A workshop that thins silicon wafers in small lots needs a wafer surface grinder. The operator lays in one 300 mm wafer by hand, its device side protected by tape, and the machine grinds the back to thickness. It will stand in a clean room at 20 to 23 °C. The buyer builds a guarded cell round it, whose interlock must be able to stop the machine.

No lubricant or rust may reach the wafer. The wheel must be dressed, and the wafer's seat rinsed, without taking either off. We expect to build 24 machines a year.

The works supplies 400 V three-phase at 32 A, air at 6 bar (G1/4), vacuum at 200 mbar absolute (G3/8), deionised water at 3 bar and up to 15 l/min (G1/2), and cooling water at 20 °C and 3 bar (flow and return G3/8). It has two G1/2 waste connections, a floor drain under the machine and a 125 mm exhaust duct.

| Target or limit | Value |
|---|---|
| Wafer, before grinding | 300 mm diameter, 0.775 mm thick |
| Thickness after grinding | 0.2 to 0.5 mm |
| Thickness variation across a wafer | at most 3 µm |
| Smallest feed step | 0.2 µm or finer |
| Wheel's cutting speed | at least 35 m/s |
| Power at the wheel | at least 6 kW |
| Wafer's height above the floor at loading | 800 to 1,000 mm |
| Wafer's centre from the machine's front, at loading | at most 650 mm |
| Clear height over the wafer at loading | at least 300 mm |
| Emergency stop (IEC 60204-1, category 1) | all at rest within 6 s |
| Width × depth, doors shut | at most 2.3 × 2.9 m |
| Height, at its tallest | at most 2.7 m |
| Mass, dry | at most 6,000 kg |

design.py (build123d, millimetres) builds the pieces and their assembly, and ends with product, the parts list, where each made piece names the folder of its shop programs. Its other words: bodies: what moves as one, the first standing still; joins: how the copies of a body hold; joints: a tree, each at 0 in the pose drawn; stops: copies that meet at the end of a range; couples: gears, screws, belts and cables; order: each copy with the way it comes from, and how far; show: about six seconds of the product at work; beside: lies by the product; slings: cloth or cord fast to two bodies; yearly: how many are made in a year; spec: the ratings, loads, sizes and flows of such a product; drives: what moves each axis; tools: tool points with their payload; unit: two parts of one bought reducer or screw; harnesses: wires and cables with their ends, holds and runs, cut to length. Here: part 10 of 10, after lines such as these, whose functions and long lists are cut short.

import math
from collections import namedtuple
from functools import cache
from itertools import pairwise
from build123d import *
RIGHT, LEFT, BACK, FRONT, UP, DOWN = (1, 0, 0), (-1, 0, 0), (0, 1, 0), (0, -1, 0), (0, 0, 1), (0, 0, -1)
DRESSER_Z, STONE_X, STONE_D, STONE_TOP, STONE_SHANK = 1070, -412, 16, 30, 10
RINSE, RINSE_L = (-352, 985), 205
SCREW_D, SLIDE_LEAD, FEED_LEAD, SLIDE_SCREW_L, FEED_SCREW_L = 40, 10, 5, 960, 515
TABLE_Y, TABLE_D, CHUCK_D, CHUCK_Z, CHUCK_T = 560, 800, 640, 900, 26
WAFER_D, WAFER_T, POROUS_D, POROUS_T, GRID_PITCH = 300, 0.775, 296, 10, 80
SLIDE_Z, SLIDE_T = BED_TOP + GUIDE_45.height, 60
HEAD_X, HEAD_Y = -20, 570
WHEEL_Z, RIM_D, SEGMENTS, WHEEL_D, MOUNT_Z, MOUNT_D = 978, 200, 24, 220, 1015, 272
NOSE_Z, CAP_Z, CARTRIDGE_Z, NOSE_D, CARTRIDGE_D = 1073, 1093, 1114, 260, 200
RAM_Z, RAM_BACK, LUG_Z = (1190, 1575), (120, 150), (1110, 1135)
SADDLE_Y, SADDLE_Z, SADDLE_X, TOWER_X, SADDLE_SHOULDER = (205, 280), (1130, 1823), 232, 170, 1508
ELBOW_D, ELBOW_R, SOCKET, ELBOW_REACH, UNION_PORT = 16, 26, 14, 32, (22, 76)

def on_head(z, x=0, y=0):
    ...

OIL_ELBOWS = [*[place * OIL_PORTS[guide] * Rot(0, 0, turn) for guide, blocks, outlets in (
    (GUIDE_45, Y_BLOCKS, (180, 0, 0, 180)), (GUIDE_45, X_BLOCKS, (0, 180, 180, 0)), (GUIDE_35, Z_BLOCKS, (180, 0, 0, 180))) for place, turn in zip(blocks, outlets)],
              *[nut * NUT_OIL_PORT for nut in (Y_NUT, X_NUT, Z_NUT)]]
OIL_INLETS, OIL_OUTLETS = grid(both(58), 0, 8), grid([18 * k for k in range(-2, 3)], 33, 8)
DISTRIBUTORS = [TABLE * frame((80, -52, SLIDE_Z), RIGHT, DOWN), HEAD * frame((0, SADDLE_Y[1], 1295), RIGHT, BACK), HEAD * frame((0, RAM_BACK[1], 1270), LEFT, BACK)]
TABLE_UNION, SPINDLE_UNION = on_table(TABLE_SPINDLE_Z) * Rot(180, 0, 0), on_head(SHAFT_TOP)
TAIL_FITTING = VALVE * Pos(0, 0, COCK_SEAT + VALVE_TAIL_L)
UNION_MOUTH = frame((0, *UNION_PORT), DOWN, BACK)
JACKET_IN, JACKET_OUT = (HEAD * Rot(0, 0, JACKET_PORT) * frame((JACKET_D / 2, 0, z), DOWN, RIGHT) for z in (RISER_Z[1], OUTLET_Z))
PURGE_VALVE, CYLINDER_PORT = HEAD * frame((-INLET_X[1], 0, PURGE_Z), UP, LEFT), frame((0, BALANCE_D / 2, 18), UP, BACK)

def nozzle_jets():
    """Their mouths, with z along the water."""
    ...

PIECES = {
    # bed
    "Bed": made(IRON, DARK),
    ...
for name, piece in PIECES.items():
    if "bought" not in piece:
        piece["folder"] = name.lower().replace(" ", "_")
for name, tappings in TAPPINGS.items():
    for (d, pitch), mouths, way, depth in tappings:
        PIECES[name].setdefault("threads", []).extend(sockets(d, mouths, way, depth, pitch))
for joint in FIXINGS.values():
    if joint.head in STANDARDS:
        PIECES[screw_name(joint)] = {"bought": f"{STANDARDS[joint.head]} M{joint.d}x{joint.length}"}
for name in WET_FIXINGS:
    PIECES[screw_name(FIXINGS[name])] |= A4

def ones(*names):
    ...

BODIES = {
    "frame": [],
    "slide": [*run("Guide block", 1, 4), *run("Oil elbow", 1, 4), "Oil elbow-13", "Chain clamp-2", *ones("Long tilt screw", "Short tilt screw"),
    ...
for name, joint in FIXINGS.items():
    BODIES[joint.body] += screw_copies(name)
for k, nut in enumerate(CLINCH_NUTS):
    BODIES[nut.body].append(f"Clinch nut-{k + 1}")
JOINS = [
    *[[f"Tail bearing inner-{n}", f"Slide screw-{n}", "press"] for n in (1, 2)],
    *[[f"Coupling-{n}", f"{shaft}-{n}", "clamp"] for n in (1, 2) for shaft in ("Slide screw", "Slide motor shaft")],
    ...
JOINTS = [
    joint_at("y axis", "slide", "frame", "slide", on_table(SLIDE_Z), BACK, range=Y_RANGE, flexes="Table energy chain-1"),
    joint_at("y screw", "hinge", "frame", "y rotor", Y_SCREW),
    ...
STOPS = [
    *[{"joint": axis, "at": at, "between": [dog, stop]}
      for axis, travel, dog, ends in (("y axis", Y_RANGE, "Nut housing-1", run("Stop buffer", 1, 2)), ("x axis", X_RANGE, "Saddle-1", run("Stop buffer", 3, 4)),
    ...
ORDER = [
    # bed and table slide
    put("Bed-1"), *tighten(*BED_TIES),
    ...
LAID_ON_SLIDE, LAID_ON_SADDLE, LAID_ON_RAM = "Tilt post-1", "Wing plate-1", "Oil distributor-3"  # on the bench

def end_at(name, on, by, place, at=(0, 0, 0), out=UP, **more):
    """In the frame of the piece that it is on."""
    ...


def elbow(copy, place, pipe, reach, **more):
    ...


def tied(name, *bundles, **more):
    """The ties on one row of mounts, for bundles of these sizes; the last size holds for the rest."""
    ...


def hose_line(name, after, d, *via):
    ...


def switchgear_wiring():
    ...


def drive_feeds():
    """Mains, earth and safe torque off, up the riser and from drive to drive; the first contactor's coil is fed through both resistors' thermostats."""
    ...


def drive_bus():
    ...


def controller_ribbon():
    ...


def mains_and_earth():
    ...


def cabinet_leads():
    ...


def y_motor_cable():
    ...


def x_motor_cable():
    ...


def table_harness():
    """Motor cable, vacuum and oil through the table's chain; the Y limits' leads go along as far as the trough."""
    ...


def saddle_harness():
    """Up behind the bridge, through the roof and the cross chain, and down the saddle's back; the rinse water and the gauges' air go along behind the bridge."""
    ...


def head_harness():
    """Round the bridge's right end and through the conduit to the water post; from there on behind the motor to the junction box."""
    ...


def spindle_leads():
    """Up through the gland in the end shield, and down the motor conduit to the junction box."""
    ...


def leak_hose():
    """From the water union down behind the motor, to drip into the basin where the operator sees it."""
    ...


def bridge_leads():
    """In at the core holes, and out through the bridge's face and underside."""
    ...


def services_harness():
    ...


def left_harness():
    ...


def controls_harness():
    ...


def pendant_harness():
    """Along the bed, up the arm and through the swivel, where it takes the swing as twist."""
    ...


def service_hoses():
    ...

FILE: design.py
def oil_lines():
    """From each distributor's outlets to its four blocks and its nut: the elbow, and the way there."""
    (left, right), front, over = (tied(name, 4, after=LAID_ON_SLIDE) for name in ("rear blocks' oil", "left blocks' oil", "over the screw"))
    (nut, upper_left, upper_right), (across,) = tied("saddle oil", 4), tied("cross nut's oil", 4)
    z, y, gap = SLIDE_Z - 8, HEAD_Y + SADDLE_Y[1] + 10, HEAD_Y + RAM_BACK[1] + 12
    slide = {13: [(44, 455, z), (-30, 455, 450), (-68, 470, 447)],
             2: [(62, 445, z), front[1], (-40, 445, z), (-75, 508, z), over[1], (-212, 508, z), left, (-205, 660, z)],
             1: [(80, 425, z), front[0], (-45, 425, z), (-80, 494, z), over[0], (-160, 494, z), (-195, 460, z - 6)],
             3: [(98, 430, z), (180, 430, z), (190, 460, z)],
             4: [(116, 450, z), (212, 470, z), right, (205, 660, z)]}
    saddle = {7: [(-56, y, 1238), (-98, y, 1238), (-98, y, 1290), upper_left, (-98, y, 1430), (-65, y, 1440)],
              14: [(-38, y, 1230), (-110, y - 4, 1230), (-130, y - 4, 1275), across, (-235, y, 1275), nut, (-235, y, 1450), (-335, y, 1460), (-335, 883, 1533)],
              5: [(-20, y, 1236), (-125, y + 4, 1238)],
              6: [(-2, y, 1236), (85, y + 4, 1238)],
              8: [(16, y, 1238), (58, y, 1238), (58, y, 1290), upper_right, (58, y, 1430), (25, y, 1440)]}
    ram = {11: [(14, gap, 1353)],
           15: [(-2, gap, 1330), (32, 753, 1340)],
           12: [(-20, gap - 2, 1400), (40, gap - 2, 1408)],
           10: [(-38, gap - 2, 1408)],
           9: [(-54, gap, 1353)]}
    stages = [("@slide", slide), ("@saddle", saddle), ("Oil elbow-12", ram)]  # the ram hangs before its blocks while their lines are joined
    return [hose_line(f"Oil line {to}", "@ram" if to == 15 else after, 4, end_at("outlet", f"Oil distributor-{n + 1}", "fitting", DISTRIBUTORS[n], outlet, BACK), *via,
                      elbow(f"Oil elbow-{to}", OIL_ELBOWS[to - 1], 4, 10, **({"after": f"Oil elbow-{to}"} if to in (3, 5, 15) else {})))
            for n, (after, lines) in enumerate(stages) for outlet, (to, via) in zip(OIL_OUTLETS, lines.items())]


# The conduit from the bridge to the head, as it hangs
CONDUIT_L, CONDUIT_LOOP = 1040, [(535, 660, 1375), (531, 530, 1346), (556, 452, 1439), (561, 440, 1566), (513, 470, 1682), (432, 505, 1720)]
PENDANT_CABLE_L, SUCTION_LOOP_L, RIBBON_L = 1010, 660, 65
HARNESSES = [*switchgear_wiring(), drive_feeds(), *drive_bus(), controller_ribbon(), *mains_and_earth(), *cabinet_leads(), y_motor_cable(), x_motor_cable(), table_harness(),
             saddle_harness(), head_harness(), *spindle_leads(), *bridge_leads(), services_harness(), left_harness(), controls_harness(), pendant_harness(), *service_hoses(),
             leak_hose(), *oil_lines()]

# The rim's centreline crosses the wafer's centre
GRIND_Y = round(HEAD_Y - TABLE_Y + math.sqrt((RIM_D / 2) ** 2 - HEAD_X ** 2))
GRIND_Z = round(CHUCK_Z + WAFER_T - WHEEL_Z, 1)
DRESS_X, DRESS_Z = STONE_X + RIM_D / 2 - HEAD_X, DRESSER_Z + STONE_TOP + 0.5 - WHEEL_Z

product = {
    "name": "Wafer surface grinder",
    "yearly": 24,
    "pieces": PIECES,
    "bodies": BODIES,
    "joins": JOINS,
    "joints": JOINTS,
    "stops": STOPS,
    "couples": [
        {"follows": "y screw", "drive": "y axis", "ratio": -360 / SLIDE_LEAD, "between": ["Slide screw-1", "Slide nut-1"], "unit": True},
        {"follows": "x screw", "drive": "x axis", "ratio": -360 / SLIDE_LEAD, "between": ["Slide screw-2", "Slide nut-2"], "unit": True},
        {"follows": "z screw", "drive": "z axis", "ratio": -360 / FEED_LEAD, "between": ones("Feed screw", "Feed nut"), "unit": True},
        {"follows": "z motor", "drive": "z screw", "between": ones("Feed motor pulley", "Feed screw pulley"), "belt": "Feed belt-1"},
    ],
    "drives": [
        {"joint": "y axis", "by": ["Slide motor case-1", "Slide motor shaft-1"], "rated": 1800, "peak": 5400, "speed": 100, "brake": False},
        {"joint": "x axis", "by": ["Slide motor case-2", "Slide motor shaft-2"], "rated": 1800, "peak": 5400, "speed": 100, "brake": False},
        {"joint": "z axis", "by": ones("Feed motor case", "Feed motor shaft"), "rated": 5200, "peak": 15000, "speed": 20, "brake": True},
        {"joint": "table", "by": ones("Table stator", "Table rotor"), "rated": 80, "peak": 240, "speed": 1800, "brake": False},
        {"joint": "spindle", "by": ones("Spindle stator", "Spindle rotor"), "rated": 36, "peak": 54, "speed": 24000, "brake": False},
    ],
    "tools": [
        {"on": "Chuck frame-1", "at": [0, TABLE_Y, CHUCK_Z], "payload_kg": 400},
        {"on": "Wheel mount-1", "at": [HEAD_X, HEAD_Y, WHEEL_Z], "payload_kg": 5},
    ],
    "slings": [["Bellows-1", "frame", "slide"]],  # coated cloth, screwed to coaming and deck
    "beside": ["Drip pan-1"],
    "harnesses": HARNESSES,
    "order": ORDER,
    "show": [
        {"move": {"z axis": 200}, "seconds": 0.6},
        {"move": {"x axis": DRESS_X, "y axis": RINSE[1] - TABLE_Y, "spindle": 270}, "seconds": 1},
        {"move": {"z axis": DRESS_Z, "spindle": 720}, "seconds": 0.5},
        {"move": {"x axis": 0, "y axis": GRIND_Y, "z axis": 140, "spindle": 1260, "table": 45}, "seconds": 1},
        {"move": {"z axis": GRIND_Z, "spindle": 1800, "table": 135}, "seconds": 0.8},
        {"move": {"spindle": 2880, "table": 315}, "seconds": 1.5, "steady": True},
        {"move": {"z axis": 0, "y axis": 0, "spindle": 3240, "table": 360}, "seconds": 0.6},
    ],
    "spec": {
        "grams": 4900000,
        "volts": 400, "watts": 15000, "rpm": 4000, "wafer": WAFER_D, "bar": 6, "mbar": 200, "range_c": [20, 23],
        "wetted": ones("Porous plate", "Chuck frame", "Chuck support", "Basin", "Tank", "Wheel mount", "Nozzle"),
        "meets": ["deionised water"],
        "flows": [
            {"of": "water", "bar": 3, "in": list((SPINDLE_UNION * UNION_MOUTH * Pos(0, 0, SOCKET - 2)).position),
             "out": list((on_head(MOUNT_Z - 6) * nozzle_jets()[0] * Pos(0, 0, -2)).position), "bore": 3.5},
            {"of": "water", "bar": 3, "in": list((TAIL_FITTING * Pos(0, 0, 3)).position), "out": list((JACKET_OUT * Pos(20, 0, 16)).position), "open": {"water valve": 0},
             "shut": {"water valve": 90}, "bore": 3.5},
            {"of": "air", "bar": 1, "in": list((PURGE_VALVE * Pos(0, 0, 30)).position), "out": list(on_head(CAP_Z + 10, -66).position), "bore": 3.5},
            {"of": "vacuum", "bar": 0.8, "in": list((TABLE_UNION * UNION_MOUTH * Pos(-24, 0, 18)).position), "out": [0, TABLE_Y, CHUCK_Z - POROUS_T - 6], "bore": 7},
        ],
        "mates": [["Porous plate-1", "wafer chuck 300", [0, TABLE_Y, CHUCK_Z], UP],
                  ["Water bulkhead-1", "G1/2"], ["Water bulkhead-2", "G1/2"], ["Air bulkhead-1", "G1/4"], ["Vacuum bulkhead-1", "G3/8"],
                  ["Coolant bulkhead-1", "G3/8"], ["Coolant bulkhead-2", "G3/8"], ["Water bulkhead-3", "G1/2"]],
    },
}
